**Background**

Flying clubs and schools want a very small ducted quadcopter flown through video goggles (FPV), for teaching, indoor racing and freestyle. It flies in homes and sports halls, close to people, and hits walls and hard floors many times a day. The clubs already own radios, goggles, batteries and cables, and want to keep them.

**Goals**

- 75 mm class: 75 mm between diagonally opposite motors.
- Thrust of at least three times the flying weight, in bursts of a few seconds.
- At least 3 minutes of gentle flying on one battery.
- Control and picture across a 40 m hall.
- A camera view at least 30° upward for racing and no more than 25° for learners, changed with a screwdriver.
- Propellers ringed all round, with no part of them above or below the guards.
- Battery changed by hand, without tools. It must stay in place when the craft hits a wall nose first at 5 m/s.
- Propellers and a broken frame replaced without soldering.

**Constraints**

- 2,000 craft a year.
- Ready to fly, no more than 42 g, and inside a 110 x 110 mm case pocket.
- Battery: the clubs' single-cell lithium polymer packs, 3.8 V nominal, 450 mAh, rated 75C, 12 g. The body is 15.6 mm wide and 6 mm thick. The pack is 60 mm long, including an 8.5 mm end cap of 16.6 x 7 mm, whose BT2.0 socket stands out another 5 mm.
- Radio link at 2.4 GHz; analogue video at 5.8 GHz.
- Settings are changed over a micro-USB cable without tools. The battery may be out. Plug bodies measure up to 10.6 x 8.5 mm.
- Cost to build: no more than 60 dollars a craft at this volume.

# The design

**Thrust from one small cell**

I size the rotors at the mass limit. Three times 42 g is 126 g, or 31.5 g (0.31 N) a rotor. The 75 mm diagonal puts the motors at ±26.5 mm, 53 mm apart, and that pitch limits the propeller.

A 31 mm propeller would leave plenty of room, but ideal hover power goes with 1/diameter, so it needs 29 % more. A 45 mm propeller needs a duct about 50.4 mm across, and then this board, on the common 25.5 mm hole pattern, runs more than 0.5 mm into the ducts. I take 40 mm, with two blades.

At 0.31 N the ideal power is 0.31 x √(0.31 / (2 x 1.2 x 0.00126)) = 3.1 W. Blades this small turn perhaps a third of the shaft power into useful work, so I need about 9.4 W, which is 1.87 mN·m at 48,000 rpm. A stock 0802 motor of 25,000 rpm/V gives 0.38 mN·m per ampere, so 1.9 mN·m at 5 A. That matches the need at the limit only on this guess, and leaves out the motor's idle current. At the 37 g I expect, the need falls to about 1.6 mN·m. Two 1 x 3 x 1 mm ball bearings carry each shaft.

Four motors at 5 A draw 20 A. The pack is rated 0.45 x 75 = 34 A. I estimate hover at 1 A a motor plus 1 A for the electronics. With 80 % of the charge used, that is 0.36 Ah / 5 A = 4.3 minutes.

**Fitting a board and a battery between four ducts**

Set square to the craft, the board's ears would reach 20.5 mm along the diagonals, while the ducts begin at 14.7 mm. Above the ducts it would fit, but it would lift the canopy too. Turned by 45°, the ears point into the gaps between ducts, and the board's hollow sides clear the ducts by 1.8 mm at the middle. The posts then stand 18 mm out on the two axes, on webs between neighbouring ducts.

The battery lies lengthwise underneath, at z 1.4 to 7.4 mm, and passes under the inner struts. Its plug and the loop of its lead stay inside the square of the ducts.

One 1 mm FR4 board carries the flight controller, four 5 A drives, the receiver, the video transmitter and a 5 V step-up for the camera. Separate boards would be easier to replace singly, but they add plugs, mass and assembly time, and the 60 dollar aim decides against them. Silicone grommets in 3 mm holes keep motor vibration from the gyro. The canopy's feet clamp on the post tops, so the screws can't crush the grommets.

**A frame that bends and leaves its mould without slides**

The frame is polypropylene, injection moulded. It is tough, and in polycarbonate the same 5 g frame would weigh about a third more. At 2,000 a year a mould pays, and the cost aim asks for a plain two-part one. Struts, bridges and cradle walls have 0.6° of draft.

Each duct is a band 5.6 mm high, on its outer side 0.9 mm thick at the bottom and 0.7 at the rim; toward the middle of the craft its outside stands upright, and it is thicker below. Its bore flares from 42 to 44 mm, which leaves about 1.3 mm at the blade tips. Hub and blades lie between z 11.8 and 16.8 mm, inside the band's 11.5 to 17.1.

Three struts would block less air, but the band would span twice as far between them and be about eight times softer. Six struts of about 1 x 15 mm in plan cover 90 of 1,385 mm². They are 0.9 mm wide at the seat, 1.1 at the duct and about 1.9 deep. Thrust, if all six share it, stresses them below 1 MPa: 0.052 N x 15 / 2 over a section modulus of 0.5 mm³. Crashes govern, many a day; their stress and the fatigue aren't worked out yet, and need tests too.

**Holding the battery without a strap**

A strap is a loose part to lose, and a rigid pocket either rattles or jams as packs vary. So two floor bars of the cradle are springs, 3 mm wide and 1.15 thick, whose crests stand 0.45 mm into the battery's space. They press the pack up against two rails and two roof bars.

The bars span 16.3 mm. Their strain is 6 x 0.45 x 1.15 / 16.3² = 1.2 % if the thin walls act as hinges, and twice that if the walls were rigid. I estimate 8 N of pressure, still to be tested. At a friction of 0.3 on both faces that holds about 5 N, some 40 times the pack's weight.

Seen from above, floor bars, rails and roof bars lie one behind another and never overlap, so the mould needs no slides. The floor bars stand 14.4 mm apart. The USB socket, which isn't drawn, sits at the board's 45°, where the largest plug takes (10.6 + 8.5) / √2 = 13.5 mm.

Going forward, the pack's end cap stops on two fingers under the rear web, with 0.5 mm of overlap. The same fingers pinch the two supply leads.

The rear roof bar is parted by 7 mm in the middle. The battery lead is soldered to the board, so its 3.4 x 6.2 mm plug has to come through here when the frame is changed. A whole bar would leave a gap of 3.5 mm before the rear web and only 1.7 at the post. Bending it 1.7 mm aside would strain it by 6 x 1.7 x 3.4 / 16.3² = 13 %, too much for polypropylene. Parted, it leaves 7 x 5.5 mm between the floor bar and the post. Each half stands 4.7 mm out from its wall. If the rear floor bar's 4 N all go into the two halves, each is stressed by 2 x 3.2 / 0.37 = 17 MPa at the wall, where polypropylene yields at about 30, but creeps well below that. The battery's grip has to be tried with the bar parted, also after weeks under load, and the halves thickened if it fades.

**A camera mount that tilts without a hinge**

A bracket with two side screws would add pieces, and it slips in crashes. Instead the whole canopy bends. It is moulded in TPU, with a 1.1 mm arch running from the face plate to the tail. A print could split between its layers where it flexes. The tail has two holes 6.5 mm apart. In the inner one the camera looks 33° up; in the outer one the arch is pushed forward, and I estimate 21°.

The collar's bore is 9.7 mm for a 10 mm lens head, so the camera pushes in without screws. The video aerial pushes into a socket on the roof, above the battery and motors.

The propellers are nylon, moulded, and pressed on the 1 mm shafts. Nylon fills blades that thin to 0.6 mm at the tip, and bends before it breaks.

**Leads, assembly and repair**

The motor leads pass under the ducts to sockets on the underside of the board, beside the battery. The 22 AWG supply leads make a loop behind the battery, so the plug can be pulled 8 mm, where its contacts are 3.5 mm deep.

The motors go on first, each with three M1.4 x 3 screws from below that reach 1.4 mm into its base. The board with its grommets follows, battery plug first through the parted roof bar, then the motor plugs and the aerial's plug. The camera goes into the canopy to 2 mm short of home, so that a driver can pass its lens to the front screw. Four 1.2 x 6 mm screws cut their own thread down the posts, and their steel backs the thin post walls in a crash. Then the camera and aerial are pushed home, and the propellers and battery go on. To change the tilt later, the aerial is pulled out to reach the tail screw.

**Check against the brief**

- Motor diagonal: met, 75 mm.
- Case pocket of 110 x 110 mm: met, 98.4 x 98.4 mm over the ducts.
- Mass: met, 37 of 42 g with the battery.
- Thrust of three times the weight: not shown; the torque rests on the guessed third. If a thrust test falls short, propeller or motor must change.
- Three minutes: to be tested; 4.3 by estimate.
- Control and picture over 40 m: to be tested.
- Camera angle: 33° met for racing (at least 30°); the learners' 21° is to be tested, and above 25° the tail's holes must move apart.
- Guarded propellers: met, with 0.3 mm to spare at top and bottom.
- Battery change by hand: met. Holding at 5 m/s nose first: to be tested. Friction of 5 N would need 30 mm to absorb the pack's 0.15 J, so the fingers' strength has to be worked out first.
- Repair without soldering: met. The propellers pull off. For a new frame, motors, camera and aerial unplug, and the battery lead stays on the board: its 6.2 x 3.4 mm plug passes the parted roof bar, where 7 x 5.5 mm is open.
- The clubs' battery, radio and video bands: met, with BT2.0, 2.4 GHz and analogue 5.8 GHz. Which protocol their radios use is still to be asked.
- USB access: to be tested. The plug's body passes the floor bars with 0.45 mm a side when centred, but not the rails above, which are 10.4 mm apart, so it has to seat in the socket from below them. The socket must be drawn to reach their underside, 5.9 mm below the board.
- 60 dollars: not costed; parts, moulds and assembly have to be priced before release. The single board, stock motors and slide-free frame mould serve it.

Some weak spots stay open. Tail first, only friction holds the battery, and a hard crash can shift it; the frame needs a catch behind the cap, unless the buyer can do without. Packs much over 6.1 mm thick may leave a set in the floor bars, so the buyer must say how far used ones swell. At full throttle the 9 A battery plug carries 20 A, and the motor plugs also exceed their rating of about 1 A. Neither is shown to be safe, even for seconds: the motor plugs must be changed for ones rated for these currents, and the battery plug's burst rating must be had from its maker. The board's temperature must be measured on the first craft. The cell has no cut-off, since that could drop the craft out of the air. But a jammed rotor or a shorted drive could set the pack alight.

Against a jam, a drive that sees no back-EMF for 0.5 s cuts its motor until the craft is armed again. After 3 s above the throttle that gives about 2 A a motor, the flight controller holds the motors to that for 10 s. With the electronics that is 9 A, the battery plug's rating, and still above the 5 A of hover. Until they are changed, the motor plugs then still carry twice their rating. The throttle that gives 2 A has to be measured on the first craft.

Against a short, a 20 A fuse on the board feeds the four drives. Like the board's other small parts it isn't drawn. It has to carry the bursts, yet open within 5 s at 50 A, so pack, leads and short may have no more than 3.8 V / 50 A = 76 mΩ together. Before release a test must show that this small pack can blow it and that full throttle doesn't, and the plugs' heat must be measured in bursts and at a steady 2 A a motor.

design.py (build123d, millimetres) builds the pieces and their assembly, and ends with product, the parts list, where each made piece names the folder of its shop programs. Its other words: bodies: what moves as one, the first standing still; joins: how the copies of a body hold; joints: a tree, each at 0 in the pose drawn; after: joints that move first; holds_by: the pair that keeps a setting, or hand, or load; loose: taken away before the rest moves; stops: copies that meet at the end of a range; cables: drawn only; order: each copy with the way it comes from, and how far; show: about six seconds of the product at work; comes_out: pulls right out; flexes: a piece that bends as the hinge; yearly: how many are made in a year; spec: the ratings, loads, sizes and flows of such a product; turn: leaves its place by turning; drives: what moves each axis; balances: it walks, flies, swims or balances. Part 1 of 2:

FILE: design.py
"""Ducted 75 mm FPV quadcopter on one cell. The nose points to -y, the craft's left is +x."""
import functools
import math

from build123d import *


# Rotors: corner, heading of the motor lead, heading of a blade, sense of turning seen from above
MOTOR_AT = 26.5
STRUT_TURN = 16
ROTORS = {
    "front left": (1, -1, 180 - STRUT_TURN, 76, 1),
    "rear left": (1, 1, 180 + STRUT_TURN, 187, -1),
    "rear right": (-1, 1, -STRUT_TURN, 111, 1),
    "front right": (-1, -1, STRUT_TURN, 225, -1),
}

# Frame
DRAFT = 0.6
DUCT_LOW, DUCT_TOP = 11.5, 17.1
DUCT_R, DUCT_WAIST_R, DUCT_BORE_R, DUCT_MOUTH_R = 22.7, 21.9, 21, 22
INNER_SPAN = 134  # between its two bridges a duct's outside stands upright
STRUTS, STRUT_W, STRUT_FLAT_R, STRUT_ELBOW_R, STRUT_ROOT, STRUT_ROUND = 6, 1.2, 6, 22.55, 1.3, 0.3
SEAT_LOW, SEAT_TOP, SEAT_R, SEAT_LOBE_R, SEAT_HOLE_D, SEAT_BLEND = 1.7, 3.6, 4, 2.1, 3.2, 1.2
HEAD_FACE = 2  # the screw heads are sunk, so that 1.4 mm of thread is in the motor
MOTOR_PCD, MOTOR_SCREW_D, MOTOR_SCREW_L, MOTOR_HEAD_D = 6.6, 1.4, 3, 2.5  # 08xx motor face, three M1.4
EAR_TURN = 60
BRIDGE_AT, BRIDGE_R, BRIDGE_T, BRIDGE_SPAN, BLEND_R = 33.9, 10.2, 1.2, 112, 1.5
BOARD_PITCH = 25.5  # whoop board pattern 25.5 x 25.5
POST_AT = BOARD_PITCH / math.sqrt(2)
POST_D, POST_TOP, PILOT_D = 2, 16.6, 0.9  # for the 2 mm bore of an M2 grommet; the canopy's feet are clamped on the posts
WEB_LOW, WEB_TOP, WEB_FROM, WEB_TO, KERB_T, KERB_TOP = 10.8, 12, 17.5, 21.7, 0.8, 13.1

# Battery and its BT2.0 plug
CELL_L, CELL_W, CELL_T, CELL_R, CELL_NOSE, CELL_LOW, WRAP_T, WRAP_W = 60, 15.6, 6, 1.2, -28.5, 1.4, 0.1, 11.6
CAP_L, CAP_OVER, CAP_LAP = 8.5, 0.5, 2
CELL_VOLTS, CELL_FULL, DRIVE_AMPS, DRIVE_PEAK = 3.8, 4.35, 5, 6
PLUG_W, PLUG_T, PLUG_PIN_D, PLUG_PITCH, SOCKET_L = 6.2, 3.4, 1, 2.8, 1.5
PLUG_DEPTH, PLUG_KEY, SLEEVE_D, CUP_AT = 3.5, 0.9, 1.6, 1.2  # two corners of one side are cut off as the key
PLUG_PULL, PLUG_SWING = 8, 30

# Cradle. Its two floor bars are springs, which press the cell up against two rails and two roof bars
CRADLE_T, CRADLE_HALF, CRADLE_REACH, CELL_PLAY = 0.9, 10.2, 15.5, 0.35
NOTCH_LOW, NOTCH_HALF, NOTCH_TOP, NOTCH_TOP_HALF = 4.3, 2.8, 9, 3.8
CRADLE_IN, ROOF = CELL_W / 2 + CELL_PLAY, CELL_LOW + CELL_T
BAR_T, BAR_W, BAR_GRIP, BAR_LIP, BAR_LAND = 1.15, 3, 0.45, 0.65, 0.5
RAIL_IN, RAIL_HALF, ROOF_T, ROOF_FROM, ROOF_TO, RAMP_L, RAMP_H = 5.2, 5.6, 1, 10.6, 14, 2, 0.8
ROOF_PARTING = ROOF + (RAMP_H + ROOF_T) / 2
ROOF_SLOT = PLUG_W + 0.8  # parts the rear roof bar, so that the battery's plug can pass when the frame is changed
# Two fingers under the rear web stop the cell's cap, and pinch the supply leads between them
STOP_AT, STOP_T, STOP_GAP = CELL_NOSE + CELL_L - CAP_L, 1.4, 3

# Motor 0802, heights from its mounting face
BASE_T, BASE_R, EAR_R, TUBE_D, TUBE_TOP = 1.5, 2.9, 1.25, 3.6, 6
LEAD_BOARD_T, LEAD_BOARD_D, TAB_W, TAB_REACH, TAB_H = 0.5, 9.2, 4.4, 7, 1.2
STATOR_D, STATOR_H, STATOR_LOW, TEETH = 8, 2, 3.4, 9
BEARING_D, BEARING_W, SHAFT_D, SHAFT_LOW = 3, 1, 1, -0.8  # bearing 681
BELL_D, BELL_BORE, BELL_LOW, BELL_RIM, BELL_TOP, PETALS = 10.5, 9.8, 2.5, 6.2, 8.2, 4
MAGNETS, MAGNET_BORE, MAGNET_LOW, MAGNET_H = 12, 8.3, 3, 2.8

PROP_D, HUB_D, HUB_H, HUB_CROWN_R = 40, 4.7, 5, 1.2  # the hub is straight, since both halves of the mould draw along it
HUB_BORE, HUB_FLATS = 1.06, 0.91  # three flats in the bore crush on the motor's 1 mm shaft
EDGE_T = 0.35
# Rows: span, leading edge (y, z), trailing edge (y, z), thickness; z from the hub's underside. The root flares into the hub
BLADE = [
    (0.8, 1.5, 3.6, -1.4, 0.9, 2),
    (3, 3.2, 4.1, -1.3, 0.65, 1),
    (5.5, 4.8, 4.5, -1.1, 0.55, 0.85),
    (8, 6, 4.5, -0.8, 0.6, 0.8),
    (11, 6.7, 4, -0.7, 0.8, 0.75),
    (14, 6.4, 3.4, -0.8, 0.95, 0.7),
    (16.5, 5.3, 2.85, -1.2, 1.1, 0.7),
    (18.5, 3.8, 2.4, -1.6, 1.3, 0.65),
    (20.2, 1.9, 2.05, -2, 1.45, 0.6),
]
CAMBER = 0.05

# Main board, in its own axes, which lie at 45 degrees in the craft
BOARD_LOW, BOARD_T, BOARD_TURN = 13.3, 1, 45
BOARD_WAIST, BOARD_HALF, BOARD_EAR_R, BOARD_HOLE_D = 12.9, 14.6, 2.5, 3
GROMMET_D, GROMMET_FOOT_D, GROMMET_SQUEEZE = 4.6, 4.2, 0.4
PIN_PITCH, PIN_HOLE_D = 1.25, 0.5  # PicoBlade 1.25 mm
SOCKET_W, SOCKET_T, SOCKET_H, MOTOR_PLUG_H, PLUG_GRIP = 5.5, 3.2, 4.2, 3.6, 0.04
SOCKET_ALONG, SOCKET_OUT = 6.6, 11.5  # the motors plug in under the board, beside the cell
MOTOR_SOCKETS = {
    "front left": (SOCKET_ALONG, -SOCKET_OUT, 0),
    "rear left": (SOCKET_OUT, -SOCKET_ALONG, 90),
    "rear right": (-SOCKET_ALONG, SOCKET_OUT, 180),
    "front right": (-SOCKET_OUT, SOCKET_ALONG, 270),
}
SUPPLY_PADS, SUPPLY_HOLE_D, SUPPLY_PAD_D = [(11.6, 2.2), (11.8, 5.2)], 1, 1.8  # for the 0.76 mm core of 22 AWG; 1.2 mm between the poles
CAMERA_PADS, CAMERA_HOLE_D = [(-11.9, -8.6), (-11.9, -7.3), (-11.9, -6)], 0.5
AERIAL_SOCKET_AT, WIRE_PAD = (-3.3, 5), (1.5, -5.8)

# Camera; lengths along its axis are from the lens's face
LENS_AT, CAMERA_TILT, TILT_LEAST = (0, -15.7, 32.8), 33, 21
LENS_D, LENS_L, GLASS_D, BARREL_D = 10, 4.2, 8, 8
HOLDER_W, HOLDER_FACE, CAMERA_BOARD_AT, CAMERA_BOARD_W, CAMERA_BOARD_T = 9, 8.5, 11.6, 14, 0.9
CAMERA_SOCKET, CAMERA_SOCKET_UP, CAMERA_PLUG_OUT = (11, 3.3, 4.8), 5.2, 1.2

BAND_T, FOOT_T, FACE_HALF, FACE_UP, FACE_DOWN = 1.1, 1, 6.5, 5.6, 7.5
COLLAR_D, COLLAR_NOSE_D, COLLAR_NOSE, COLLAR_BLEND = 12.8, 12, 0.6, 0.7
BORE_GRIP, RING_H = 0.15, 0.25
TAIL_END, TAIL_HALF, TAIL_PITCH, HEEL = 29, 2.3, 6.5, 17
SCREW_HEAD_D, SCREW_HOLE_D = 3.9, 1.4
SCREW_D, SCREW_L = 1.2, 6  # it runs down the whole post into the web, and so backs the post in a crash
DRIVER_WAY = 2.2  # a notch in the collar and a flat on the dipole's socket let a straight driver down to the front and the tail screw
# Underside of the arch (y, z), heights of step and ridge; its heel stands clear of an upright tail screw
ARCH = [(15.3, 18, 1.6, 2.2), (14.1, 21.2, 2, 3.4), (12, 25, 2, 3.3), (9.4, 28.6, 2, 3.1), (6.5, 31.8, 2, 3.1),
        (3.5, 34.1, 2, 3.1), (0.6, 35.3, 2, 3.1), (-2, 35.3, 1.7, 1.9), (-4.2, 34.3, 1.7, 1.9)]
RIDGE_END, RIDGE_SLOPE = (0.8, 38.3), 28  # from there (y, z) the ridge falls straight to the step
BAND_PLAN = [(18, 2.5), (14, 3.3), (9, 4.1), (4, 5.6), (0, 6.4), (-3.5, FACE_HALF)]  # y, half width
STEP_W, RIDGE_W = 3.2, 1.5
# Upper face of an arm: y, z, inner x, outer x
ARM = [(-13.2, 20.4, 4, 7.3), (-12.7, 19, 5.3, 8.8), (-11.2, 18.4, 6.7, 10.6), (-9.2, 18.25, 8.4, 12.5), (-7, 18.1, 10.2, 14.4),
       (-4.7, 17.85, 12.1, 16.3), (-2.4, POST_TOP + FOOT_T, 14, 18.2)]
ARM_INNER, ARM_TIP, ARM_TIP_R = 3.4, (19.4, 1.6), 1.7
TONGUE, TONGUE_HALF = [(-13.5, 20), (-14.1, 17.9)], 2  # its back: y, z

# Video dipole; lengths along its axis are from the sleeve's lower end
DIPOLE_AT, DIPOLE_RISE, DIPOLE_D, DIPOLE_L, NECK_D, NECK_TOP = (0, 8, 23.9), 38, 4.8, 10.3, 2.7, 16.1
MAST_D, MAST_TOP, MAST_GRIP = 6.8, 9.9, 0.12

# Leads: diameters, and the points that they pass; those of the motors are given for the left side
MOTOR_WIRE_D, CAMERA_WIRE_D, SUPPLY_WIRE_D, COAX_D = 0.75, 0.85, 1.6, 1.1
FRONT_LEAD = [(13.6, -22.5, 7), (11.3, -17.5, 7.5), (12.5, -11.8, 7.4), (14.6, -8.6, 5.4), (14.2, -5.7, 4.9)]
REAR_LEAD = [(19.7, 21, 4.9), (20.3, 16.2, 4.9), (19.1, 10.3, 5.3), (14.7, 5.3, 5)]
CAMERA_LEAD = [(4, 5.3, 23.5), (5.1, 3.3, 20.5), (4, -5.1, 20), (3.3, -8, 19.3), (-2.4, -13.6, 17)]
# White and blue run through the frame's fingers, and behind the craft in a loop that lets the plug be pulled
SUPPLY_LEADS = [[(5.5, 13.4, 10.5), (2.5, 17.1, 9.7), (0.9, 19.9, 9.6), (0.8, 23, 9.4), (0.9, 29, 9), (2.7, 34.5, 10.5), (5.8, 37.7, 12.7),
                 (7.6, 41.1, 12.4), (7.4, 43.9, 10.1), (5.8, 44.9, 7.6), (3.4, 44, 5.6), (1.7, 41.6, 4.6)],
                [(2.3, 14.5, 10.6), (0.1, 17.4, 9.7), (-0.7, 20.2, 9.6), (-0.8, 23, 9.4), (-0.8, 29, 9), (0.7, 34.5, 10.5), (3.7, 38.1, 12.8),
                 (5.3, 41, 12.3), (5.3, 43.6, 10.4), (3.7, 45, 8), (1.1, 44.3, 5.7), (-0.9, 41.8, 4.6)]]
# The coaxial lead lies in one turn on the board, so that it can be plugged with the canopy held aside
COAX_LEAD = [(-2.9, 4.8, 19.4), (-8, 3.4, 16.9), (-12.6, 1.2, 16.3), (-13, -3.1, 16.1), (-9.7, -5.2, 16.1), (-6.7, -3.8, 16)]

UP = (Align.CENTER, Align.CENTER, Align.MIN)
DOWN = (Align.CENTER, Align.CENTER, Align.MAX)
CAMERA = Location(LENS_AT, (90 - CAMERA_TILT, 0, 0))
DIPOLE = Location(DIPOLE_AT, (DIPOLE_RISE - 90, 0, 0))
BOARD = Location((0, 0, BOARD_LOW), (0, 0, BOARD_TURN))
COAX = BOARD * Location((*AERIAL_SOCKET_AT, BOARD_T), (0, 0, 225))
PLUG = Location((0, CELL_NOSE + CELL_L + SOCKET_L + PLUG_W / 2, CELL_LOW + CELL_T / 2), (-90, 0, 0)) * Rot(0, 0, 90)
POSTS = [(0, -POST_AT), (POST_AT, 0), (0, POST_AT), (-POST_AT, 0)]
MOTORS = {name: Location((x * MOTOR_AT, y * MOTOR_AT, SEAT_TOP), (0, 0, lead)) for name, (x, y, lead, _, _) in ROTORS.items()}
SOCKETS = {name: BOARD * Location((x, y, 0), (0, 0, turn)) for name, (x, y, turn) in MOTOR_SOCKETS.items()}


def lean(height):
    """What a drafted wall gives way over that height."""
    return height * math.tan(math.radians(DRAFT))


def spot(place, x=0, y=0, z=0):
    return (place * Pos(x, y, z)).position


def heading(place, x, y, z):
    return (spot(place, x, y, z) - place.position).normalized()


def ears():
    return PolarLocations(MOTOR_PCD / 2, 3, start_angle=EAR_TURN)


def flowing(points, first, last):
    """A smooth curve through the points, which starts and ends in those directions."""
    return Edge.make_spline([Vector(p) for p in points], [Vector(first).normalized(), Vector(last).normalized()], scale=False)


def turned(*points):
    """A body of revolution about z through (r, z) points."""
    with BuildPart() as body:
        with BuildSketch(Plane.XZ):
            Polygon(*points, align=None)
        revolve(axis=Axis.Z)
    return body.part


# ---------------------------------------------------------------- frame

def strut():
    """One strut, from the seat out and up to its rib on the duct."""
    with BuildPart() as part:
        with BuildSketch(Plane.XZ):
            with BuildLine():
                under = Line((SEAT_R - 1, SEAT_LOW), (STRUT_FLAT_R, SEAT_LOW))
                bow = TangentArc(under @ 1, (STRUT_ELBOW_R - 0.7, DUCT_LOW - 2.3), tangent=(1, 0))
                elbow = TangentArc(bow @ 1, (STRUT_ELBOW_R, DUCT_LOW - 0.6), tangent=bow % 1)
                Polyline(elbow @ 1, (STRUT_ELBOW_R + lean(6), DUCT_TOP - 0.3), (DUCT_MOUTH_R + 0.2, DUCT_TOP - 0.3), (DUCT_BORE_R + 0.2, DUCT_LOW))
                TangentArc((STRUT_FLAT_R, SEAT_TOP), (DUCT_BORE_R + 0.2, DUCT_LOW), tangent=(1, 0))
                Polyline((STRUT_FLAT_R, SEAT_TOP), (SEAT_R - 1, SEAT_TOP), under @ 0)
            make_face()
        extrude(amount=STRUT_W, both=True)
        with BuildSketch(Plane.YZ):
            half = [(STRUT_W / 2 - lean(DUCT_TOP), 0), (STRUT_W / 2, DUCT_TOP)]
            Polygon(*half, *[(-y, z) for y, z in half[::-1]], align=None)
        extrude(amount=2 * DUCT_R, mode=Mode.INTERSECT)
        # The underside is rounded, from the seat round the elbow and up the rib
        outside = [face for face in part.faces() if abs(face.normal_at().Y) < 0.5 and face.normal_at().X - face.normal_at().Z > 0.9]
        fillet([edge for face in outside for edge in face.edges() if abs(edge.center().Y) > 0.1], STRUT_ROUND)
    return part.part


def root(half, depth):
    """The flare with which a strut or a leg runs into the duct's lower edge."""
    with BuildPart() as part:
        with BuildSketch(Plane.YZ):
            with Locations((0, DUCT_LOW)):
                Rectangle(2 * (half + depth), depth, align=(Align.CENTER, Align.MAX))
            with Locations((half + depth, DUCT_LOW - depth), (-half - depth, DUCT_LOW - depth)):
                Circle(depth, mode=Mode.SUBTRACT)
        extrude(amount=2 * DUCT_R)
        add(turned((DUCT_BORE_R, 0), (DUCT_WAIST_R, 0), (DUCT_WAIST_R, DUCT_LOW), (DUCT_BORE_R, DUCT_LOW)), mode=Mode.INTERSECT)
    return part.part


def duct():
    """One duct with its struts and motor seat; +x is the way of the motor's lead."""
    with BuildPart() as part:
        add(turned((DUCT_BORE_R, DUCT_LOW), (DUCT_WAIST_R, DUCT_LOW), (DUCT_R, DUCT_TOP), (DUCT_MOUTH_R, DUCT_TOP)))
        with PolarLocations(0, STRUTS):
            add(strut())
            add(root(STRUT_W / 2 - 0.15, STRUT_ROOT))
        with BuildSketch(Plane.XY.offset(SEAT_LOW)):
            Circle(SEAT_R)
            with ears():
                Circle(SEAT_LOBE_R)
            # Blends from strut to strut
            with PolarLocations(0, STRUTS):
                Rectangle(2 * STRUT_FLAT_R, STRUT_W - 0.5, align=(Align.MIN, Align.CENTER))
            offset(amount=SEAT_BLEND)
            offset(amount=-SEAT_BLEND)
            Circle(STRUT_FLAT_R - 0.1, mode=Mode.INTERSECT)
        extrude(amount=SEAT_TOP - SEAT_LOW)
        # Feet, which guard the screw heads
        with BuildSketch():
            with ears():
                Circle(SEAT_LOBE_R)
                Circle(MOTOR_HEAD_D / 2 + 0.1, mode=Mode.SUBTRACT)
            Circle(SEAT_R + 0.1, mode=Mode.SUBTRACT)
        extrude(amount=SEAT_LOW)
        with BuildSketch():
            Circle(SEAT_HOLE_D / 2)
            with ears():
                Circle(MOTOR_SCREW_D / 2 + 0.05)
        extrude(amount=SEAT_TOP, mode=Mode.SUBTRACT)
        with ears():
            Cylinder(MOTOR_HEAD_D / 2 + 0.1, HEAD_FACE, align=UP, mode=Mode.SUBTRACT)
    return part.part


def blend():
    """The rounds in the two corners where the rear bridge meets the left and the right duct."""
    motor, bridge, give = Vector(MOTOR_AT, MOTOR_AT), Vector(0, BRIDGE_AT + BRIDGE_R), lean(DUCT_TOP - DUCT_LOW)

    def outside_both(gap):
        sides = Triangle(a=(bridge - motor).length, b=BRIDGE_R + BRIDGE_T + gap, c=DUCT_R + 0.05 + gap, mode=Mode.PRIVATE)
        return motor + (bridge - motor).normalized().rotate(Axis.Z, sides.B) * sides.c

    centre = outside_both(BLEND_R - 0.03)
    ends = [centre + (other - centre).normalized() * (BLEND_R + 0.2) for other in (motor, bridge)]
    with BuildPart() as part:
        with BuildSketch(Plane.XY.offset(DUCT_LOW)):
            Polygon(centre, ends[0], outside_both(-0.3), ends[1], align=None)
        extrude(amount=DUCT_TOP - DUCT_LOW)
        with Locations((centre.X, centre.Y, DUCT_LOW)):
            Cone(BLEND_R - give, BLEND_R, DUCT_TOP - DUCT_LOW, align=UP, mode=Mode.SUBTRACT)
        mirror(about=Plane.YZ)
    return part.part


def link():
    """What lies between the two rear ducts: the curved bridge, the web with its kerb and post, and one upright wall."""
    give = lean(DUCT_TOP - DUCT_LOW)
    with BuildPart() as bridge:
        with BuildSketch(Plane.XZ):
            Polygon((BRIDGE_R + give, DUCT_LOW), (BRIDGE_R + BRIDGE_T + give, DUCT_LOW), (BRIDGE_R + BRIDGE_T, DUCT_TOP), (BRIDGE_R, DUCT_TOP), align=None)
        revolve(axis=Axis.Z, revolution_arc=BRIDGE_SPAN)
    with BuildPart() as wall:
        with BuildSketch(Plane.XZ):
            Polygon((DUCT_WAIST_R - 0.4, DUCT_LOW), (DUCT_R + give + 0.05, DUCT_LOW), (DUCT_R + 0.05, DUCT_TOP), (DUCT_R - 0.4, DUCT_TOP), align=None)
        revolve(axis=Axis.Z, revolution_arc=INNER_SPAN)
    with BuildPart() as part:
        with Locations(Location((0, BRIDGE_AT + BRIDGE_R, 0), (0, 0, -90 - BRIDGE_SPAN / 2))):
            add(bridge.part)
        with BuildSketch(Plane.YZ):
            Polygon((WEB_FROM + 0.1, WEB_LOW), (WEB_TO - 0.1, WEB_LOW), (WEB_TO, DUCT_LOW), (WEB_TO - 0.05, KERB_TOP), (WEB_TO - KERB_T, KERB_TOP),
                    (WEB_TO - KERB_T - 0.05, WEB_TOP), (WEB_FROM + 0.1, WEB_TOP), (WEB_FROM, DUCT_LOW), align=None)
        extrude(amount=7, both=True)
        with Locations((0, POST_AT)):
            pad, tip = GROMMET_D / 2, POST_D / 2 - lean(POST_TOP - WEB_TOP)
            add(turned((0, WEB_LOW), (pad - 0.1, WEB_LOW), (pad, DUCT_LOW), (pad - 0.1, WEB_TOP), (POST_D / 2, WEB_TOP), (tip, POST_TOP - 0.3), (tip - 0.08, POST_TOP), (0, POST_TOP)))
            mouth = PILOT_D / 2 + lean(POST_TOP - DUCT_LOW)
            add(turned((0, 0), (PILOT_D / 2, 0), (PILOT_D / 2, DUCT_LOW), (mouth, POST_TOP), (0, POST_TOP)), mode=Mode.SUBTRACT)
        with Locations((MOTOR_AT, MOTOR_AT), (-MOTOR_AT, MOTOR_AT)):
            add(turned((0, 0), (DUCT_WAIST_R - 0.2, 0), (DUCT_WAIST_R - 0.2, DUCT_LOW), (DUCT_R - 0.3, DUCT_TOP), (0, DUCT_TOP)), mode=Mode.SUBTRACT)
        with Locations(Location((MOTOR_AT, MOTOR_AT, 0), (0, 0, 225 - INNER_SPAN / 2))):
            add(wall.part)
    return part.part


def across_cradle(half, low, high):
    """A section of that half width at the floor, which widens upward with the draft."""
    return Polygon((half + lean(low), low), (half + lean(high), high), (-half - lean(high), high), (-half - lean(low), low), align=None)


def bar_loft(section):
    """A body across the cradle's floor; its section (y, z) depends on the rise, which is nothing at the walls and most in the middle."""
    crest, steps = CELL_LOW + BAR_GRIP - BAR_T, 8
    stations = [((CRADLE_IN + 0.3) * k / steps, crest * math.cos(math.pi / 2 * k / steps) ** 2) for k in range(-steps, steps + 1)]
    with BuildPart() as part:
        loft([Face(Wire.make_polygon([(x, y, z) for y, z in section(rise)])) for x, rise in stations])
    return part.part


def floor_bar():
    """A floor bar with its front edge on the x axis. It rises from a thin rear lip, which leads the cell in, to its crest."""
    return bar_loft(lambda rise: [(0, rise), (BAR_LAND, rise), (BAR_W - BAR_LAND, 0), (BAR_W, 0),
                                  (BAR_W, BAR_LIP), (BAR_W - BAR_LAND, BAR_T), (BAR_LAND, rise + BAR_T), (0, rise + BAR_T)])


def floor_places():
    return Locations((0, -CRADLE_HALF), (0, CRADLE_HALF - BAR_W))


def ski(front, rear):
    """Section of a rail or roof bar, whose rear end turns up as a lead-in."""
    under = [(front, ROOF), (rear - RAMP_L, ROOF), (rear, ROOF + RAMP_H)]
    return Polygon(*under, *[(y, z + ROOF_T) for y, z in under[::-1]], align=None)


def notches():
    """The notch in each wall of the cradle."""
    top = 2 * NOTCH_TOP_HALF - NOTCH_HALF, 2 * NOTCH_TOP - NOTCH_LOW
    with BuildPart() as part:
        with BuildSketch(Plane.YZ.offset(CRADLE_IN)) as notch:
            Polygon((NOTCH_HALF, NOTCH_LOW), top, (-top[0], top[1]), (-NOTCH_HALF, NOTCH_LOW), align=None)
            fillet(notch.vertices().group_by(Axis.Y)[0], 1.5)
        extrude(amount=2 * CRADLE_T)
        mirror(about=Plane.YZ)
    return part.part


def cradle():
    """The battery's cradle: two notched walls on four legs, two sprung bars under the cell, and two rails and two bars over it."""
    with BuildPart() as roof:
        with BuildSketch(Plane.YZ):
            ski(ROOF_FROM, ROOF_TO)
            ski(-ROOF_TO, -ROOF_FROM)
        extrude(amount=CRADLE_IN + CRADLE_T / 2, both=True)
        with GridLocations(2 * MOTOR_AT, 2 * MOTOR_AT, 2, 2):
            Cylinder(DUCT_R + 0.15, DUCT_LOW, align=UP, mode=Mode.SUBTRACT)
        with Locations((0, ROOF_TO, ROOF)):
            Box(ROOF_SLOT, ROOF_TO, CELL_T, mode=Mode.SUBTRACT)
    with BuildPart() as part:
        with BuildSketch(Plane.XZ):
            across_cradle(CRADLE_IN + CRADLE_T, 0, DUCT_LOW)
        extrude(amount=CRADLE_REACH, both=True)
        with BuildSketch(Plane.YZ):
            Polygon(*[(side * y, z) for side in (1, -1) for y, z in
                      [(CRADLE_HALF - 0.1, 0), (CRADLE_HALF, BAR_T), (CRADLE_REACH - 1.5, ROOF), (CRADLE_REACH, DUCT_LOW), (CRADLE_HALF, DUCT_LOW), (NOTCH_TOP_HALF, NOTCH_TOP)][::side]], align=None)
        extrude(amount=CELL_W, both=True, mode=Mode.INTERSECT)
        # The cell's room opens upward over floor bars and roof, and downward under the roof
        for low, start, end in ((0, -CRADLE_HALF, BAR_W - CRADLE_HALF), (0, CRADLE_HALF - BAR_W, CRADLE_HALF), (ROOF_PARTING, RAMP_L - ROOF_TO, ROOF_TO - RAMP_L)):
            with BuildSketch(Plane.XZ.offset(-end)):
                across_cradle(CRADLE_IN, low, DUCT_LOW)
            extrude(amount=end - start, mode=Mode.SUBTRACT)
        for start, end in ((-CRADLE_REACH, -CRADLE_HALF), (BAR_W - CRADLE_HALF, CRADLE_HALF - BAR_W), (CRADLE_HALF, CRADLE_REACH)):
            with BuildSketch(Plane.XZ.offset(-end)):
                Trapezoid(2 * (CRADLE_IN + lean(DUCT_LOW)), DUCT_LOW, 90 - DRAFT, align=(Align.CENTER, Align.MIN))
            extrude(amount=end - start, mode=Mode.SUBTRACT)
        with floor_places():
            add(floor_bar())
        add(roof.part)
        for side in (1, -1):
            with BuildSketch(Plane.YZ.offset(side * RAIL_IN)):
                ski(-RAIL_HALF, RAIL_HALF)
            extrude(amount=side * (CRADLE_IN + CRADLE_T / 2 - RAIL_IN))
        add(notches(), mode=Mode.SUBTRACT)
    return part.part


def stop():
    """The two fingers that hang from the rear web."""
    give = lean(DUCT_LOW - ROOF)
    with BuildPart() as part:
        for z, start, less in ((ROOF, WEB_TO - 0.3, 0), (DUCT_LOW, WEB_TO - 2, give)):
            with BuildSketch(Plane.XY.offset(z)):
                with Locations((STOP_GAP / 2 - less, start)):
                    Rectangle(STOP_T + 2 * less, STOP_AT + less - give - start, align=Align.MIN)
        loft()
        mirror(about=Plane.YZ)
    return part.part


@functools.cache
def make_frame():
    one, between, rounds = duct(), link(), blend()
    leg = math.degrees(math.atan2(MOTOR_AT - CRADLE_REACH + 1.5, MOTOR_AT - CRADLE_IN - CRADLE_T / 2))
    with BuildPart() as frame:
        with Locations(*[Pos(0, 0, -SEAT_TOP) * place for place in MOTORS.values()]):
            add(one)
        with PolarLocations(0, 4):
            add(between)
        with PolarLocations(0, 4):
            add(rounds)
        add([cradle(), stop()])
        with Locations(*[Location((x * MOTOR_AT, y * MOTOR_AT, 0), (0, 0, 90 + x * 90 + x * y * leg)) for x, y, *_ in ROTORS.values()]):
            add(root(1.2, 2))
        # The cell's way under the inner struts
        for end in (1, -1):
            with BuildSketch(Plane.XZ.offset(end * (CRADLE_REACH + 1))):
                with Locations((0, ROOF)):
                    RectangleRounded(2 * CRADLE_IN, CELL_T, CELL_R, align=(Align.CENTER, Align.MAX))
            extrude(amount=end * 10, mode=Mode.SUBTRACT)
    return frame.part


# ---------------------------------------------------------------- propellers

def mean_line(row, share):
    """The point (y, z) of a blade row's cambered middle line, that share of the chord behind the leading edge."""
    _, y0, z0, y1, z1, _ = row
    return y0 + (y1 - y0) * share, z0 + (z1 - z0) * share + 4 * CAMBER * (y0 - y1) * share * (1 - share)


def aerofoil(row):
    span, y0, z0, y1, z1, thick = row
    steep = math.hypot(1, (z0 - z1) / (y0 - y1))
    shares, fullness = (0, 0.12, 0.35, 0.65, 1), (0, 0.7, 1, 0.85, 0)
    with BuildSketch(Plane.YZ.offset(span)) as section:
        with BuildLine():
            sides = []
            for side in (1, -1):
                line = [(*mean_line(row, s), side * steep * (EDGE_T + (thick - EDGE_T) * f) / 2) for s, f in zip(shares, fullness)]
                sides.append(Spline(*[(y, z + off) for y, z, off in line]))
            Line(sides[0] @ 0, sides[1] @ 0)
            Line(sides[0] @ 1, sides[1] @ 1)
        make_face()
    return section.sketch


@functools.cache
def make_propeller_ccw():
    with BuildPart() as blade:
        loft([aerofoil(row) for row in BLADE])
        Cylinder(PROP_D / 2, 4 * HUB_H, rotation=(0, 0, 180), mode=Mode.INTERSECT)
    with BuildPart() as propeller:
        with BuildSketch(Plane.XZ) as hub:
            Rectangle(HUB_D / 2, HUB_H, align=Align.MIN)
            fillet(hub.vertices().group_by(Axis.Y)[-1].sort_by(Axis.X)[-1], HUB_CROWN_R)
        revolve(axis=Axis.Z)
        with Locations(Rot(0, 0, 90), Rot(0, 0, 270)):
            add(blade.part)
        with BuildSketch():
            Circle(HUB_BORE / 2)
            RegularPolygon(HUB_FLATS / 2, 3, major_radius=False, mode=Mode.INTERSECT)
        extrude(amount=HUB_H, mode=Mode.SUBTRACT)
        # Lead-in for the shaft
        Cone(HUB_BORE / 2 + 0.3, HUB_BORE / 2 - 0.15, 0.45, align=UP, mode=Mode.SUBTRACT)
    return propeller.part


def make_propeller_cw():
    with BuildPart() as propeller:
        add(mirror(make_propeller_ccw(), Plane.YZ, mode=Mode.PRIVATE))
    return propeller.part


# ---------------------------------------------------------------- canopy

def on_camera(back, up):
    """(y, z) of the point that lies so far behind the lens's face and above its axis."""
    point = spot(CAMERA, 0, up, -back)
    return point.Y, point.Z


FACE_DOWNWARD = Vector(on_camera(0, -1)) - Vector(on_camera(0, 0))


def beside(points, heights, first, last):
    """Points on the right hand of the curve through the given ones, each at its height."""
    curve = flowing(points, first, last)
    ways = [curve.tangent_at(Vector(p)) for p in points]
    return [Vector(p) + Vector(way.Y, -way.X) * h for p, way, h in zip(points, ways, heights)]


def arch(low, high, width, start=0):
    """A strip of the arch between two heights over its underside, from that row on."""
    points = [(HEEL, POST_TOP), *[row[:2] for row in ARCH], on_camera(HOLDER_FACE, FACE_UP)]
    ends = [(-1, 0), FACE_DOWNWARD]
    ways = [(Vector(points[2]) - Vector(points[1])).normalized(), FACE_DOWNWARD] if start else ends
    with BuildPart() as part:
        with BuildSketch(Plane.YZ):
            with BuildLine():
                under = Spline(*beside(points, [low] * len(points), *ends)[start:], tangents=ways, tangent_scalars=(1, 1))
                over = Spline(*beside(points, high, *ends)[start:], tangents=ways, tangent_scalars=(1, 1))
                Line(under @ 0, over @ 0)
                Line(under @ 1, over @ 1)
            make_face()
        extrude(amount=width / 2, both=True)
    return part.part


def arm():
    """The left arm: it curls back from the face plate and ends in a flat foot."""
    rows = [(*on_camera(HOLDER_FACE, -FACE_DOWN), ARM_INNER, FACE_HALF), *ARM]
    inner = [row[:2] for row in rows]
    outer = beside(inner, [BAND_T] * 3 + [FOOT_T] * (len(rows) - 3), FACE_DOWNWARD, (1, 0))
    y, _, x0, x1 = ARM[-1]
    with BuildPart() as part:
        loft([Face(Wire.make_polygon([(a, *p), (b, *p), (b, q.X, q.Y), (a, q.X, q.Y)])) for (*p, a, b), q in zip(rows, outer)])
        with BuildSketch(Plane.XY.offset(POST_TOP)):
            with BuildLine():
                across = Vector(ARM_TIP[1], POST_AT - ARM_TIP[0]).normalized() * ARM_TIP_R
                tip = Vector(ARM_TIP)
                Polyline(tip - across, (x0, y), (x1, y), tip + across)
                ThreePointArc(tip + across, tip + Vector(-across.Y, across.X), tip - across)
            make_face()
        extrude(amount=FOOT_T)
    return part.part


def tongue():
    """The short front foot under the collar."""
    back = [on_camera(HOLDER_FACE, -FACE_DOWN), *TONGUE, (2 - POST_AT, POST_TOP)]
    ends = [FACE_DOWNWARD, (-1, 0)]
    with BuildPart() as part:
        with BuildSketch(Plane.YZ):
            with BuildLine():
                rear = Spline(*back, tangents=ends, tangent_scalars=(1, 1))
                front = Spline(*beside(back, [BAND_T] * 3 + [FOOT_T], *ends), tangents=ends, tangent_scalars=(1, 1))
                Line(rear @ 0, front @ 0)
                Polyline(rear @ 1, (-POST_AT, POST_TOP), (-POST_AT, POST_TOP + FOOT_T), front @ 1)
            make_face()
        extrude(amount=TONGUE_HALF, both=True)
        with Locations((0, -POST_AT, POST_TOP)):
            Cylinder(TONGUE_HALF + 0.2, FOOT_T, align=UP)
    return part.part


def face_plate():
    """Face plate, collar and their ribs, about the camera's axis."""
    front = BAND_T - HOLDER_FACE
    with BuildPart() as part:
        with BuildSketch(Plane.XY.offset(-HOLDER_FACE)):
            with Locations((0, (FACE_UP - FACE_DOWN) / 2)):
                Rectangle(2 * FACE_HALF, FACE_UP + FACE_DOWN)
            with Locations((0, -FACE_DOWN)), GridLocations(ARM_INNER + TONGUE_HALF, 0, 2, 1):
                Circle((ARM_INNER - TONGUE_HALF) / 2, mode=Mode.SUBTRACT)
        extrude(amount=BAND_T)
        # Blend at the collar's foot, as far as the plate reaches
        with BuildSketch(Plane.XZ):
            with Locations((0, front)):
                Rectangle(COLLAR_D / 2 + COLLAR_BLEND, COLLAR_BLEND, align=Align.MIN)
            with Locations((COLLAR_D / 2 + COLLAR_BLEND, front + COLLAR_BLEND)):
                Circle(COLLAR_BLEND, mode=Mode.SUBTRACT)
        revolve(axis=Axis.Z)
        with Locations((0, (FACE_UP - FACE_DOWN) / 2)):
            Box(2 * FACE_HALF, FACE_UP + FACE_DOWN, 2 * HOLDER_FACE, mode=Mode.INTERSECT)
        add(turned((0, front - 0.6), (COLLAR_D / 2 + lean(HOLDER_FACE - 3.4), front - 0.6), (COLLAR_D / 2, -3.4), (COLLAR_NOSE_D / 2, -COLLAR_NOSE), (0, -COLLAR_NOSE)))
        for turn in (-1, 1):
            with BuildSketch(Plane.XZ.rotated((0, 0, 38 * turn - 90))):
                Polygon((5.5, front - 0.5), (8.9, front - 0.5), (8.9, front + 0.2), (5.5, front + 2.2), align=None)
            extrude(amount=0.5, both=True)
        with BuildSketch(Plane.YZ):
            Polygon((5.5, front - 0.5), (8, front - 0.5), (8, front + 0.4), (5.5, front + 3.4), align=None)
        extrude(amount=RIDGE_W / 2 + 0.2, both=True)
    return part.part


@functools.cache
def make_canopy():
    band = arch(0, [FOOT_T] + [BAND_T] * (len(ARCH) + 1), 20)
    left = arm()
    with BuildPart() as ridge:
        add(arch(0.6, [0, *[row[3] for row in ARCH], 2.1], RIDGE_W, start=1))
        with Locations(Location((0, *RIDGE_END), (RIDGE_SLOPE, 0, 0))):
            Box(STEP_W, 20, 5, align=UP, mode=Mode.SUBTRACT)
    with BuildPart() as canopy:
        add(band)
        with BuildSketch():
            with BuildLine():
                edge = Spline(*[(x, y) for y, x in BAND_PLAN], tangents=[(0, -1), (0, -1)], tangent_scalars=(1, 1))
                Polyline(edge @ 1, (FACE_HALF, -10), (0, -10), (0, BAND_PLAN[0][0]), edge @ 0)
            make_face()
            mirror(about=Plane.YZ)
        extrude(amount=50, mode=Mode.INTERSECT)
        # Tail, with the two holes that set the camera's tilt
        with BuildSketch(Plane.XY.offset(POST_TOP)):
            with Locations((0, (POST_AT + TAIL_END - TAIL_HALF) / 2)):
                SlotCenterToCenter(TAIL_END - TAIL_HALF - POST_AT, 2 * TAIL_HALF, rotation=90)
            with Locations((0, POST_AT)):
                Circle(TAIL_HALF + 0.4)
        extrude(amount=FOOT_T)
        add(arch(0.4, [0, *[row[2] for row in ARCH], 1.7], STEP_W, start=1))
        add(ridge.part)
        with Locations(CAMERA):
            add(face_plate())
            # The bore grips the lens's head, and a ring closes behind it; lead-in at the back
            bore = LENS_D / 2 - BORE_GRIP
            add(turned((0, -HOLDER_FACE - 0.3), (bore + 0.6, -HOLDER_FACE - 0.3), (bore, 0.4 - HOLDER_FACE), (bore, -LENS_L - 1.2), (bore - RING_H, -LENS_L - 0.4),
                       (bore, -LENS_L), (bore, 0), (0, 0)), mode=Mode.SUBTRACT)
        add([left, mirror(left, Plane.YZ, mode=Mode.PRIVATE), tongue()])
        # Socket of the dipole
        with Locations(DIPOLE):
            add(turned((0, 4.5), (MAST_D / 2, 4.5), (MAST_D / 2, MAST_TOP - 0.3), (MAST_D / 2 - 0.3, MAST_TOP), (0, MAST_TOP)))
            add(turned((0, 0), (DIPOLE_D / 2 - MAST_GRIP, 0), (DIPOLE_D / 2 - MAST_GRIP, MAST_TOP - 0.3), (DIPOLE_D / 2 + 0.2, MAST_TOP), (0, MAST_TOP)), mode=Mode.SUBTRACT)
        with Locations((0, POST_AT, POST_TOP + FOOT_T)):
            Cylinder(SCREW_HEAD_D / 2 + 0.15, SCREW_L + 1.5, align=UP, mode=Mode.SUBTRACT)
        # The driver's ways
        with BuildSketch(Plane.XY.offset(POST_TOP + FOOT_T + SCREW_L + 1)):
            with Locations((0, -POST_AT)):
                Circle(DRIVER_WAY / 2)
                Rectangle(DRIVER_WAY, DRIVER_WAY, align=(Align.CENTER, Align.MAX))
            with Locations((0, POST_AT)):
                Rectangle(MAST_D, DRIVER_WAY)
        extrude(amount=MAST_D, mode=Mode.SUBTRACT)
        with BuildSketch(Plane.XY.offset(POST_TOP)):
            with Locations(*POSTS, (0, POST_AT + TAIL_PITCH)):
                Circle(SCREW_HOLE_D / 2)
        extrude(amount=FOOT_T, mode=Mode.SUBTRACT)
    return canopy.part


# ---------------------------------------------------------------- main board

def board_outline():
    """Four hollow sides that clear the ducts, and an ear at each corner."""
    corner = BOARD_PITCH / 2
    foot = corner - math.sqrt(BOARD_EAR_R ** 2 - (BOARD_HALF - corner) ** 2)
    tip = corner + BOARD_EAR_R / math.sqrt(2)
    arcs = [[(BOARD_HALF, -foot), (BOARD_WAIST, 0), (BOARD_HALF, foot)], [(BOARD_HALF, foot), (tip, tip), (foot, BOARD_HALF)]]
    return [[tuple(Vector(p).rotate(Axis.Z, 90 * k))[:2] for p in arc] for k in range(4) for arc in arcs]


def socket_pins(name):
    x, y, turn = MOTOR_SOCKETS[name]
    return [tuple(spot(Location((x, y, 0), (0, 0, turn)), k * PIN_PITCH))[:2] for k in (-1, 0, 1)]


def make_main_board():
    with BuildPart() as board:
        with BuildSketch():
            with BuildLine():
                for arc in board_outline():
                    ThreePointArc(*arc)
            make_face()
            with GridLocations(BOARD_PITCH, BOARD_PITCH, 2, 2):
                Circle(BOARD_HOLE_D / 2, mode=Mode.SUBTRACT)
            with Locations(*SUPPLY_PADS):
                Circle(SUPPLY_HOLE_D / 2, mode=Mode.SUBTRACT)
            with Locations(*[pin for name in ROTORS for pin in socket_pins(name)]):
                Circle(PIN_HOLE_D / 2, mode=Mode.SUBTRACT)
            with Locations(*CAMERA_PADS, WIRE_PAD):
                Circle(CAMERA_HOLE_D / 2, mode=Mode.SUBTRACT)
        extrude(amount=BOARD_T)
    return board.part


# ---------------------------------------------------------------- bought: the motor

def make_motor_base():
    with BuildPart() as base:
        with BuildSketch():
            Circle(BASE_R)
            with ears():
                with Locations((-0.6, 0)):
                    SlotCenterToCenter(1.2, 2 * EAR_R)
            with ears():
                Circle(MOTOR_SCREW_D / 2, mode=Mode.SUBTRACT)
        extrude(amount=BASE_T)
        Cylinder(TUBE_D / 2 + 0.25, STATOR_LOW, align=UP)
        Cylinder(TUBE_D / 2, TUBE_TOP, align=UP)
        Cylinder(BEARING_D / 2 - 0.25, TUBE_TOP, align=UP, mode=Mode.SUBTRACT)
        with Locations((0, 0, 0), (0, 0, TUBE_TOP - BEARING_W)):
            Cylinder(BEARING_D / 2, BEARING_W, align=UP, mode=Mode.SUBTRACT)
    return base.part


def make_motor_lead_board():
    with BuildPart() as board:
        with BuildSketch(Plane.XY.offset(BASE_T)):
            Circle(LEAD_BOARD_D / 2)
            with Locations((TAB_REACH / 2, 0)):
                RectangleRounded(TAB_REACH, TAB_W, 0.6)
            Circle(TUBE_D / 2 + 0.25, mode=Mode.SUBTRACT)
            with ears():
                Circle(MOTOR_SCREW_D / 2 + 0.15, mode=Mode.SUBTRACT)
        extrude(amount=LEAD_BOARD_T)
        # Resin over the three solder joints
        with BuildSketch(Plane.XY.offset(BASE_T)):
            with Locations((TAB_REACH - 0.7, 0)):
                RectangleRounded(1.4, TAB_W, 0.6)
        extrude(amount=TAB_H)
        fillet(board.edges().group_by(Axis.Z)[-1], 0.4)
    return board.part


def make_motor_stator():
    with BuildPart() as stator:
        with BuildSketch(Plane.XY.offset(STATOR_LOW)):
            Circle(STATOR_D / 2)
            Circle(STATOR_D / 2 - 0.3, mode=Mode.SUBTRACT)
            with PolarLocations(STATOR_D / 2, TEETH, start_angle=180 / TEETH):
                Rectangle(1, 0.6, mode=Mode.SUBTRACT)
            with PolarLocations(2.9, TEETH):
                Rectangle(1.8, 0.6)
            Circle(TUBE_D / 2 + 0.4)
            Circle(TUBE_D / 2, mode=Mode.SUBTRACT)
        extrude(amount=STATOR_H)
    return stator.part


def make_motor_winding():
    """Nine coils, and the crossovers that link them under the stator."""
    middle = STATOR_LOW + STATOR_H / 2
    with BuildPart() as coil:
        for radius, wide, high in ((2.3, 1.35, 2.8), (3.5, 2, 3.2)):
            with BuildSketch(Plane.YZ.offset(radius)):
                with Locations((0, middle)):
                    RectangleRounded(wide, high, 0.5)
        loft()
        with Locations((2.9, 0, middle)):
            Box(2, 0.6, STATOR_H, mode=Mode.SUBTRACT)
    with BuildPart() as winding:
        with PolarLocations(0, TEETH):
            add(coil.part)
        add(turned((2.5, 2.6), (3, 2.6), (3, 3.2), (2.5, 3.2)))
    return winding.part


def make_bearing_outer():
    with BuildPart() as ring:
        add(turned((1.15, 0), (BEARING_D / 2, 0), (BEARING_D / 2, BEARING_W), (1.15, BEARING_W)))
        with Locations((0, 0, BEARING_W / 2)):
            Torus(0.97, 0.31, mode=Mode.SUBTRACT)
    return ring.part


def make_bearing_inner():
    """Inner ring with its six balls."""
    with BuildPart() as ring:
        add(turned((SHAFT_D / 2, 0), (0.8, 0), (0.8, BEARING_W), (SHAFT_D / 2, BEARING_W)))
        with Locations((0, 0, BEARING_W / 2)), PolarLocations(0.97, 6, start_angle=30):
            Sphere(0.28)
    return ring.part


def make_motor_ring():
    with BuildPart() as ring:
        add(turned((BELL_BORE / 2, BELL_LOW), (BELL_D / 2, BELL_LOW), (BELL_D / 2, BELL_RIM), (BELL_BORE / 2, BELL_RIM)))
    return ring.part

def make_motor_magnet():
    with BuildPart() as magnet:
        with BuildSketch(Plane.XZ):
            with Locations((MAGNET_BORE / 2, MAGNET_LOW)):
                Rectangle((BELL_BORE - MAGNET_BORE) / 2, MAGNET_H, align=Align.MIN)
        revolve(axis=Axis.Z, revolution_arc=360 / MAGNETS - 5)
    return magnet.part


def make_motor_top():
    """The pierced top: four sunk petals with three holes each, and four windows between them."""
    under = BELL_RIM + 0.2
    with BuildPart() as top:
        add(turned((SHAFT_D / 2, TUBE_TOP), (0.8, TUBE_TOP), (0.8, under), (4.6, under), (4.6, MAGNET_LOW + MAGNET_H), (BELL_BORE / 2, MAGNET_LOW + MAGNET_H),
                   (BELL_BORE / 2, BELL_RIM), (BELL_D / 2, BELL_RIM), (BELL_D / 2, under + 0.1), (4.8, under + 0.65), (2.3, BELL_TOP - 0.4), (2.1, BELL_TOP), (SHAFT_D / 2, BELL_TOP)))
        with BuildSketch(Plane.XY.offset(under + 0.35)):
            with PolarLocations(3.6, PETALS):
                RectangleRounded(2.4, 2.9, 1.1)
        extrude(amount=2, mode=Mode.SUBTRACT)
        with BuildSketch() as window:
            Polygon((2.5, 0), (4.45, -1.3), (4.45, 1.3), align=None)
            fillet(window.vertices(), 0.3)
        with BuildSketch(Plane.XY.offset(BELL_RIM)):
            with PolarLocations(0, PETALS, start_angle=180 / PETALS):
                add(window.sketch)
            with PolarLocations(3.6, PETALS):
                with Locations((0.55, 0), (-0.35, 0.68), (-0.35, -0.68)):
                    Circle(0.42)
        extrude(amount=2, mode=Mode.SUBTRACT)
    return top.part


def make_motor_shaft():
    with BuildPart() as shaft:
        with Locations((0, 0, SHAFT_LOW)):
            Cylinder(SHAFT_D / 2, BELL_TOP + HUB_H - SHAFT_LOW, align=UP)
        chamfer(shaft.edges().filter_by(GeomType.CIRCLE), 0.1)
    return shaft.part


def make_motor_retainer():
    with BuildPart() as ring:
        add(turned((SHAFT_D / 2, -0.6), (1.05, -0.6), (1.05, -0.1), (0.8, -0.1), (0.8, 0), (SHAFT_D / 2, 0)))
    return ring.part


# ---------------------------------------------------------------- bought: screws, grommet, plugs

def cross_recess(top, wide, deep):
    with BuildPart() as recess:
        with BuildSketch(Plane.XZ):
            Polygon((-wide / 2, top), (-0.25, top - deep), (0.25, top - deep), (wide / 2, top), align=None)
        extrude(amount=0.2, both=True)
        add(recess.part.rotate(Axis.Z, 90))
    return recess.part


def make_motor_screw():
    with BuildPart() as screw:
        add(turned((0, -MOTOR_SCREW_L), (MOTOR_SCREW_D / 2 - 0.15, -MOTOR_SCREW_L), (MOTOR_SCREW_D / 2, 0.15 - MOTOR_SCREW_L), (MOTOR_SCREW_D / 2, 0),
                   (MOTOR_HEAD_D / 2, 0), (MOTOR_HEAD_D / 2, 0.5), (MOTOR_HEAD_D / 2 - 0.3, 0.7), (0, 0.7)))
        add(cross_recess(0.7, 1.5, 0.6), mode=Mode.SUBTRACT)
    return screw.part


def make_canopy_screw():
    with BuildPart() as screw:
        add(turned((0, -SCREW_L), (SCREW_D / 2 - 0.3, -SCREW_L), (SCREW_D / 2, 0.5 - SCREW_L), (SCREW_D / 2, 0), (SCREW_HEAD_D / 2, 0), (SCREW_HEAD_D / 2, 0.3),
                   (1.35, 0.3), (1.3, 0.65), (0.95, 0.9), (0, 0.9)))
        add(cross_recess(0.9, 1.8, 0.8), mode=Mode.SUBTRACT)
    return screw.part


def make_grommet():
    """At its free height; the canopy's foot squeezes it by a tenth."""
    high, low = POST_TOP - BOARD_LOW, WEB_TOP - BOARD_LOW - GROMMET_SQUEEZE
    with BuildPart() as grommet:
        add(turned((POST_D / 2, low), (GROMMET_FOOT_D / 2 - 0.5, low), (GROMMET_FOOT_D / 2, low + 0.7), (GROMMET_FOOT_D / 2, 0), (BOARD_HOLE_D / 2, 0), (BOARD_HOLE_D / 2, BOARD_T),
                   (GROMMET_D / 2, BOARD_T), (GROMMET_D / 2, high - 0.3), (GROMMET_D / 2 - 0.3, high), (POST_D / 2, high)))
    return grommet.part


def make_motor_socket():
    with BuildPart() as socket:
        Box(SOCKET_W, SOCKET_T, SOCKET_H, align=DOWN)
        with Locations((0, 0, -1.4)):
            Box(SOCKET_W - 1, SOCKET_T - 1, SOCKET_H, align=DOWN, mode=Mode.SUBTRACT)
            with Locations((0, SOCKET_T / 2, 0)):
                Box(1.2, SOCKET_T / 2, SOCKET_H, align=DOWN, mode=Mode.SUBTRACT)
        with Locations((0, 0, BOARD_T + 0.2)), GridLocations(PIN_PITCH, 0, 3, 1):
            Cylinder(PIN_HOLE_D / 2 - 0.05, BOARD_T + 3.6, align=DOWN)
    return socket.part


def make_motor_plug():
    with BuildPart() as plug:
        with Locations((0, 0, -1.4)):
            Box(SOCKET_W - 1 + PLUG_GRIP, SOCKET_T - 1 + PLUG_GRIP, MOTOR_PLUG_H, align=DOWN)
            chamfer(plug.edges().group_by(Axis.Z)[-1], 0.3)
            with Locations((0, SOCKET_T / 2 - 0.5, -0.4)):
                Box(1.1, 1, MOTOR_PLUG_H - 0.4, align=DOWN)
            with Locations((0, 0, 0.6 - MOTOR_PLUG_H)):
                Box(SOCKET_W - 0.2, SOCKET_T - 1, 0.6, align=DOWN)
            with GridLocations(PIN_PITCH, 0, 3, 1):
                Cylinder(PIN_HOLE_D / 2 - 0.05, 2.3, align=DOWN, mode=Mode.SUBTRACT)
    return plug.part


# ---------------------------------------------------------------- bought: camera and aerials

def make_camera_lens():
    with BuildPart() as lens:
        add(turned((GLASS_D / 2, 0), (LENS_D / 2 - 0.2, 0), (LENS_D / 2, -0.2), (LENS_D / 2, -LENS_L), (BARREL_D / 2, -LENS_L), (BARREL_D / 2, -10), (1.5, -10),
                   (1.5, -2), (2.1, -1.2), (GLASS_D / 2, -0.4)))
    return lens.part


def make_camera_glass():
    with BuildPart() as glass:
        with BuildSketch(Plane.XZ):
            with BuildLine():
                Polyline((0, -0.5), (0, -3), (1.5, -3), (1.5, -2), (2.1, -1.2))
                TangentArc((0, -0.5), (2.1, -1.2), tangent=(1, 0))
            make_face()
        revolve(axis=Axis.Z)
    return glass.part


def make_camera_holder():
    with BuildPart() as holder:
        with BuildSketch(Plane.XY.offset(-CAMERA_BOARD_AT)):
            RectangleRounded(HOLDER_W, HOLDER_W, 0.5)
        extrude(amount=CAMERA_BOARD_AT - HOLDER_FACE)
        with Locations((0, 0, -CAMERA_BOARD_AT)):
            Cylinder(HOLDER_W / 2 - 0.05, 6, align=UP)
            Cylinder(BARREL_D / 2, 6, align=UP, mode=Mode.SUBTRACT)
    return holder.part


def camera_pins():
    return Locations(*[(PIN_PITCH * (k - 3), CAMERA_SOCKET_UP + 0.3, -CAMERA_BOARD_AT - CAMERA_BOARD_T) for k in range(7)])


def make_camera_board():
    """The camera's bare board with its image sensor, processor and rows of small parts."""
    back = -CAMERA_BOARD_AT - CAMERA_BOARD_T
    with BuildPart() as board:
        with BuildSketch(Plane.XY.offset(back)):
            RectangleRounded(CAMERA_BOARD_W, CAMERA_BOARD_W, 0.5)
        extrude(amount=CAMERA_BOARD_T)
        with Locations((0, 0, -CAMERA_BOARD_AT)):
            Box(5, 4, 0.7, align=UP)
            with GridLocations(11.6, 1.3, 2, 8):
                Box(1, 0.5, 0.5, align=UP)
            with GridLocations(11.6, 12, 2, 2):
                Box(1.8, 1.1, 0.9, align=UP)
        with camera_pins():
            Cylinder(PIN_HOLE_D / 2, CAMERA_BOARD_T, align=UP, mode=Mode.SUBTRACT)
        with Locations((0, -1, back)):
            Box(6, 6, 0.8, align=DOWN)
            with GridLocations(10.4, 2.6, 2, 3):
                Box(1.6, 0.8, 0.8, align=DOWN)
    return board.part


def make_camera_socket():
    wide, high, long = CAMERA_SOCKET
    with BuildPart() as socket:
        with Locations((0, CAMERA_SOCKET_UP, -CAMERA_BOARD_AT - CAMERA_BOARD_T)):
            Box(wide, high, long, align=DOWN)
            with Locations((0, 0, -1.6)):
                Box(wide - 2, high - 1.2, long, align=DOWN, mode=Mode.SUBTRACT)
            with Locations((0, high / 2, -1)), GridLocations(6.3, 0, 2, 1):
                Box(0.9, 1.4, 2.4, align=DOWN, mode=Mode.SUBTRACT)
        with camera_pins():
            Cylinder(PIN_HOLE_D / 2 - 0.05, CAMERA_BOARD_T + 1.1, align=UP)
    return socket.part


def make_camera_plug():
    wide, high, long = CAMERA_SOCKET
    with BuildPart() as plug:
        with Locations((0, CAMERA_SOCKET_UP, -CAMERA_BOARD_AT - CAMERA_BOARD_T - 1.6)):
            Box(wide - 2 + PLUG_GRIP, high - 1.2 + PLUG_GRIP, long - 1.6 + CAMERA_PLUG_OUT, align=DOWN)
            chamfer(plug.edges().group_by(Axis.Z)[-1], 0.3)
            with Locations((0, 0, 1.6 - long - CAMERA_PLUG_OUT)):
                Box(wide - 0.6, high - 0.6, 0.6, align=UP)
    return plug.part


def make_dipole_sleeve():
    with BuildPart() as sleeve:
        with BuildSketch(Plane.XZ) as section:
            Polygon((0, 0), (DIPOLE_D / 2, 0), (DIPOLE_D / 2, DIPOLE_L), (NECK_D / 2, DIPOLE_L + 2.3), (NECK_D / 2, NECK_TOP), (0.3, NECK_TOP), (0.3, DIPOLE_L), (0, DIPOLE_L), align=None)
            fillet(section.vertices().filter_by_position(Axis.Y, DIPOLE_L - 1, NECK_TOP - 1).filter_by_position(Axis.X, 1, 3), 2)
            fillet(section.vertices().group_by(Axis.Y)[0].sort_by(Axis.X)[-1], 0.7)
        revolve(axis=Axis.Z)
    return sleeve.part


def wire(d, points, bend):
    with BuildPart() as part:
        with BuildLine() as way:
            FilletPolyline(*points, radius=bend)
        with BuildSketch(Plane(points[0], z_dir=Vector(points[1]) - Vector(points[0]))):
            Circle(d / 2)
        sweep(path=way.line)
    return part.part


def make_dipole_tip():
    with BuildPart() as tip:
        add(wire(0.6, [(0, 0, DIPOLE_L), (0, 0, NECK_TOP + 2), (0, 3.2, NECK_TOP + 9.2)], 8))
    return tip.part


def make_aerial_socket():
    with BuildPart() as socket:  # U.FL
        Box(2.6, 2.6, 0.35, align=UP)
        add(turned((0.7, 0.3), (1, 0.3), (1, 1.25), (0.7, 1.25)))
        Cylinder(0.25, 1.1, align=UP)
    return socket.part


def make_aerial_plug():
    with BuildPart() as plug:
        with Locations((0, 0, 0.35)):
            Cylinder(1.25, 1.6, align=UP)
        with Locations((1.6, 0, 1.5)):
            Cylinder(0.65, 1.8, rotation=(0, 90, 0))
        Cylinder(1 - PLUG_GRIP / 2, 1.25, align=UP, mode=Mode.SUBTRACT)
    return plug.part


def make_receiver_wire():
    with BuildPart() as aerial:
        add(wire(0.4, [(0, 0, 0), (0, 0, 3.6), (-1.9, 2, 4.5), (-3.8, 6.3, 3.3), (-6.9, 4.5, 3.3), (-6.5, -1.4, 3.6), (-5.5, -4.6, 3.5), (-0.2, -5, 2.8)], 0.6))
    return aerial.part


# ---------------------------------------------------------------- bought: battery and plug

def along_cell(inset, length):
    """Side view of the pouch, with its round nose, so far inside the wrap."""
    with BuildSketch(Plane.YZ) as side:
        with Locations((CELL_NOSE + inset, CELL_T / 2)):
            Rectangle(length - inset, CELL_T - 2 * inset, align=(Align.MIN, Align.CENTER))
        fillet(side.vertices().group_by(Axis.X)[0], CELL_R - inset)
    return side.sketch


def make_battery_wrap():
    with BuildPart() as wrap:
        extrude(along_cell(0, CELL_L - CAP_L), WRAP_W / 2, both=True)
        extrude(along_cell(WRAP_T, CELL_L), WRAP_W / 2, both=True, mode=Mode.SUBTRACT)
    return wrap.part


def make_battery_cell():
    wrap = make_battery_wrap()
    with BuildPart() as cell:
        with Locations((0, CELL_NOSE, 0)):
            Box(CELL_W, CELL_L - CAP_L + CAP_LAP, CELL_T, align=(Align.CENTER, Align.MIN, Align.MIN))
        fillet(cell.edges().filter_by(Axis.Y) + cell.edges().group_by(Axis.Y)[0], CELL_R)
        add(wrap, mode=Mode.SUBTRACT)
    return cell.part
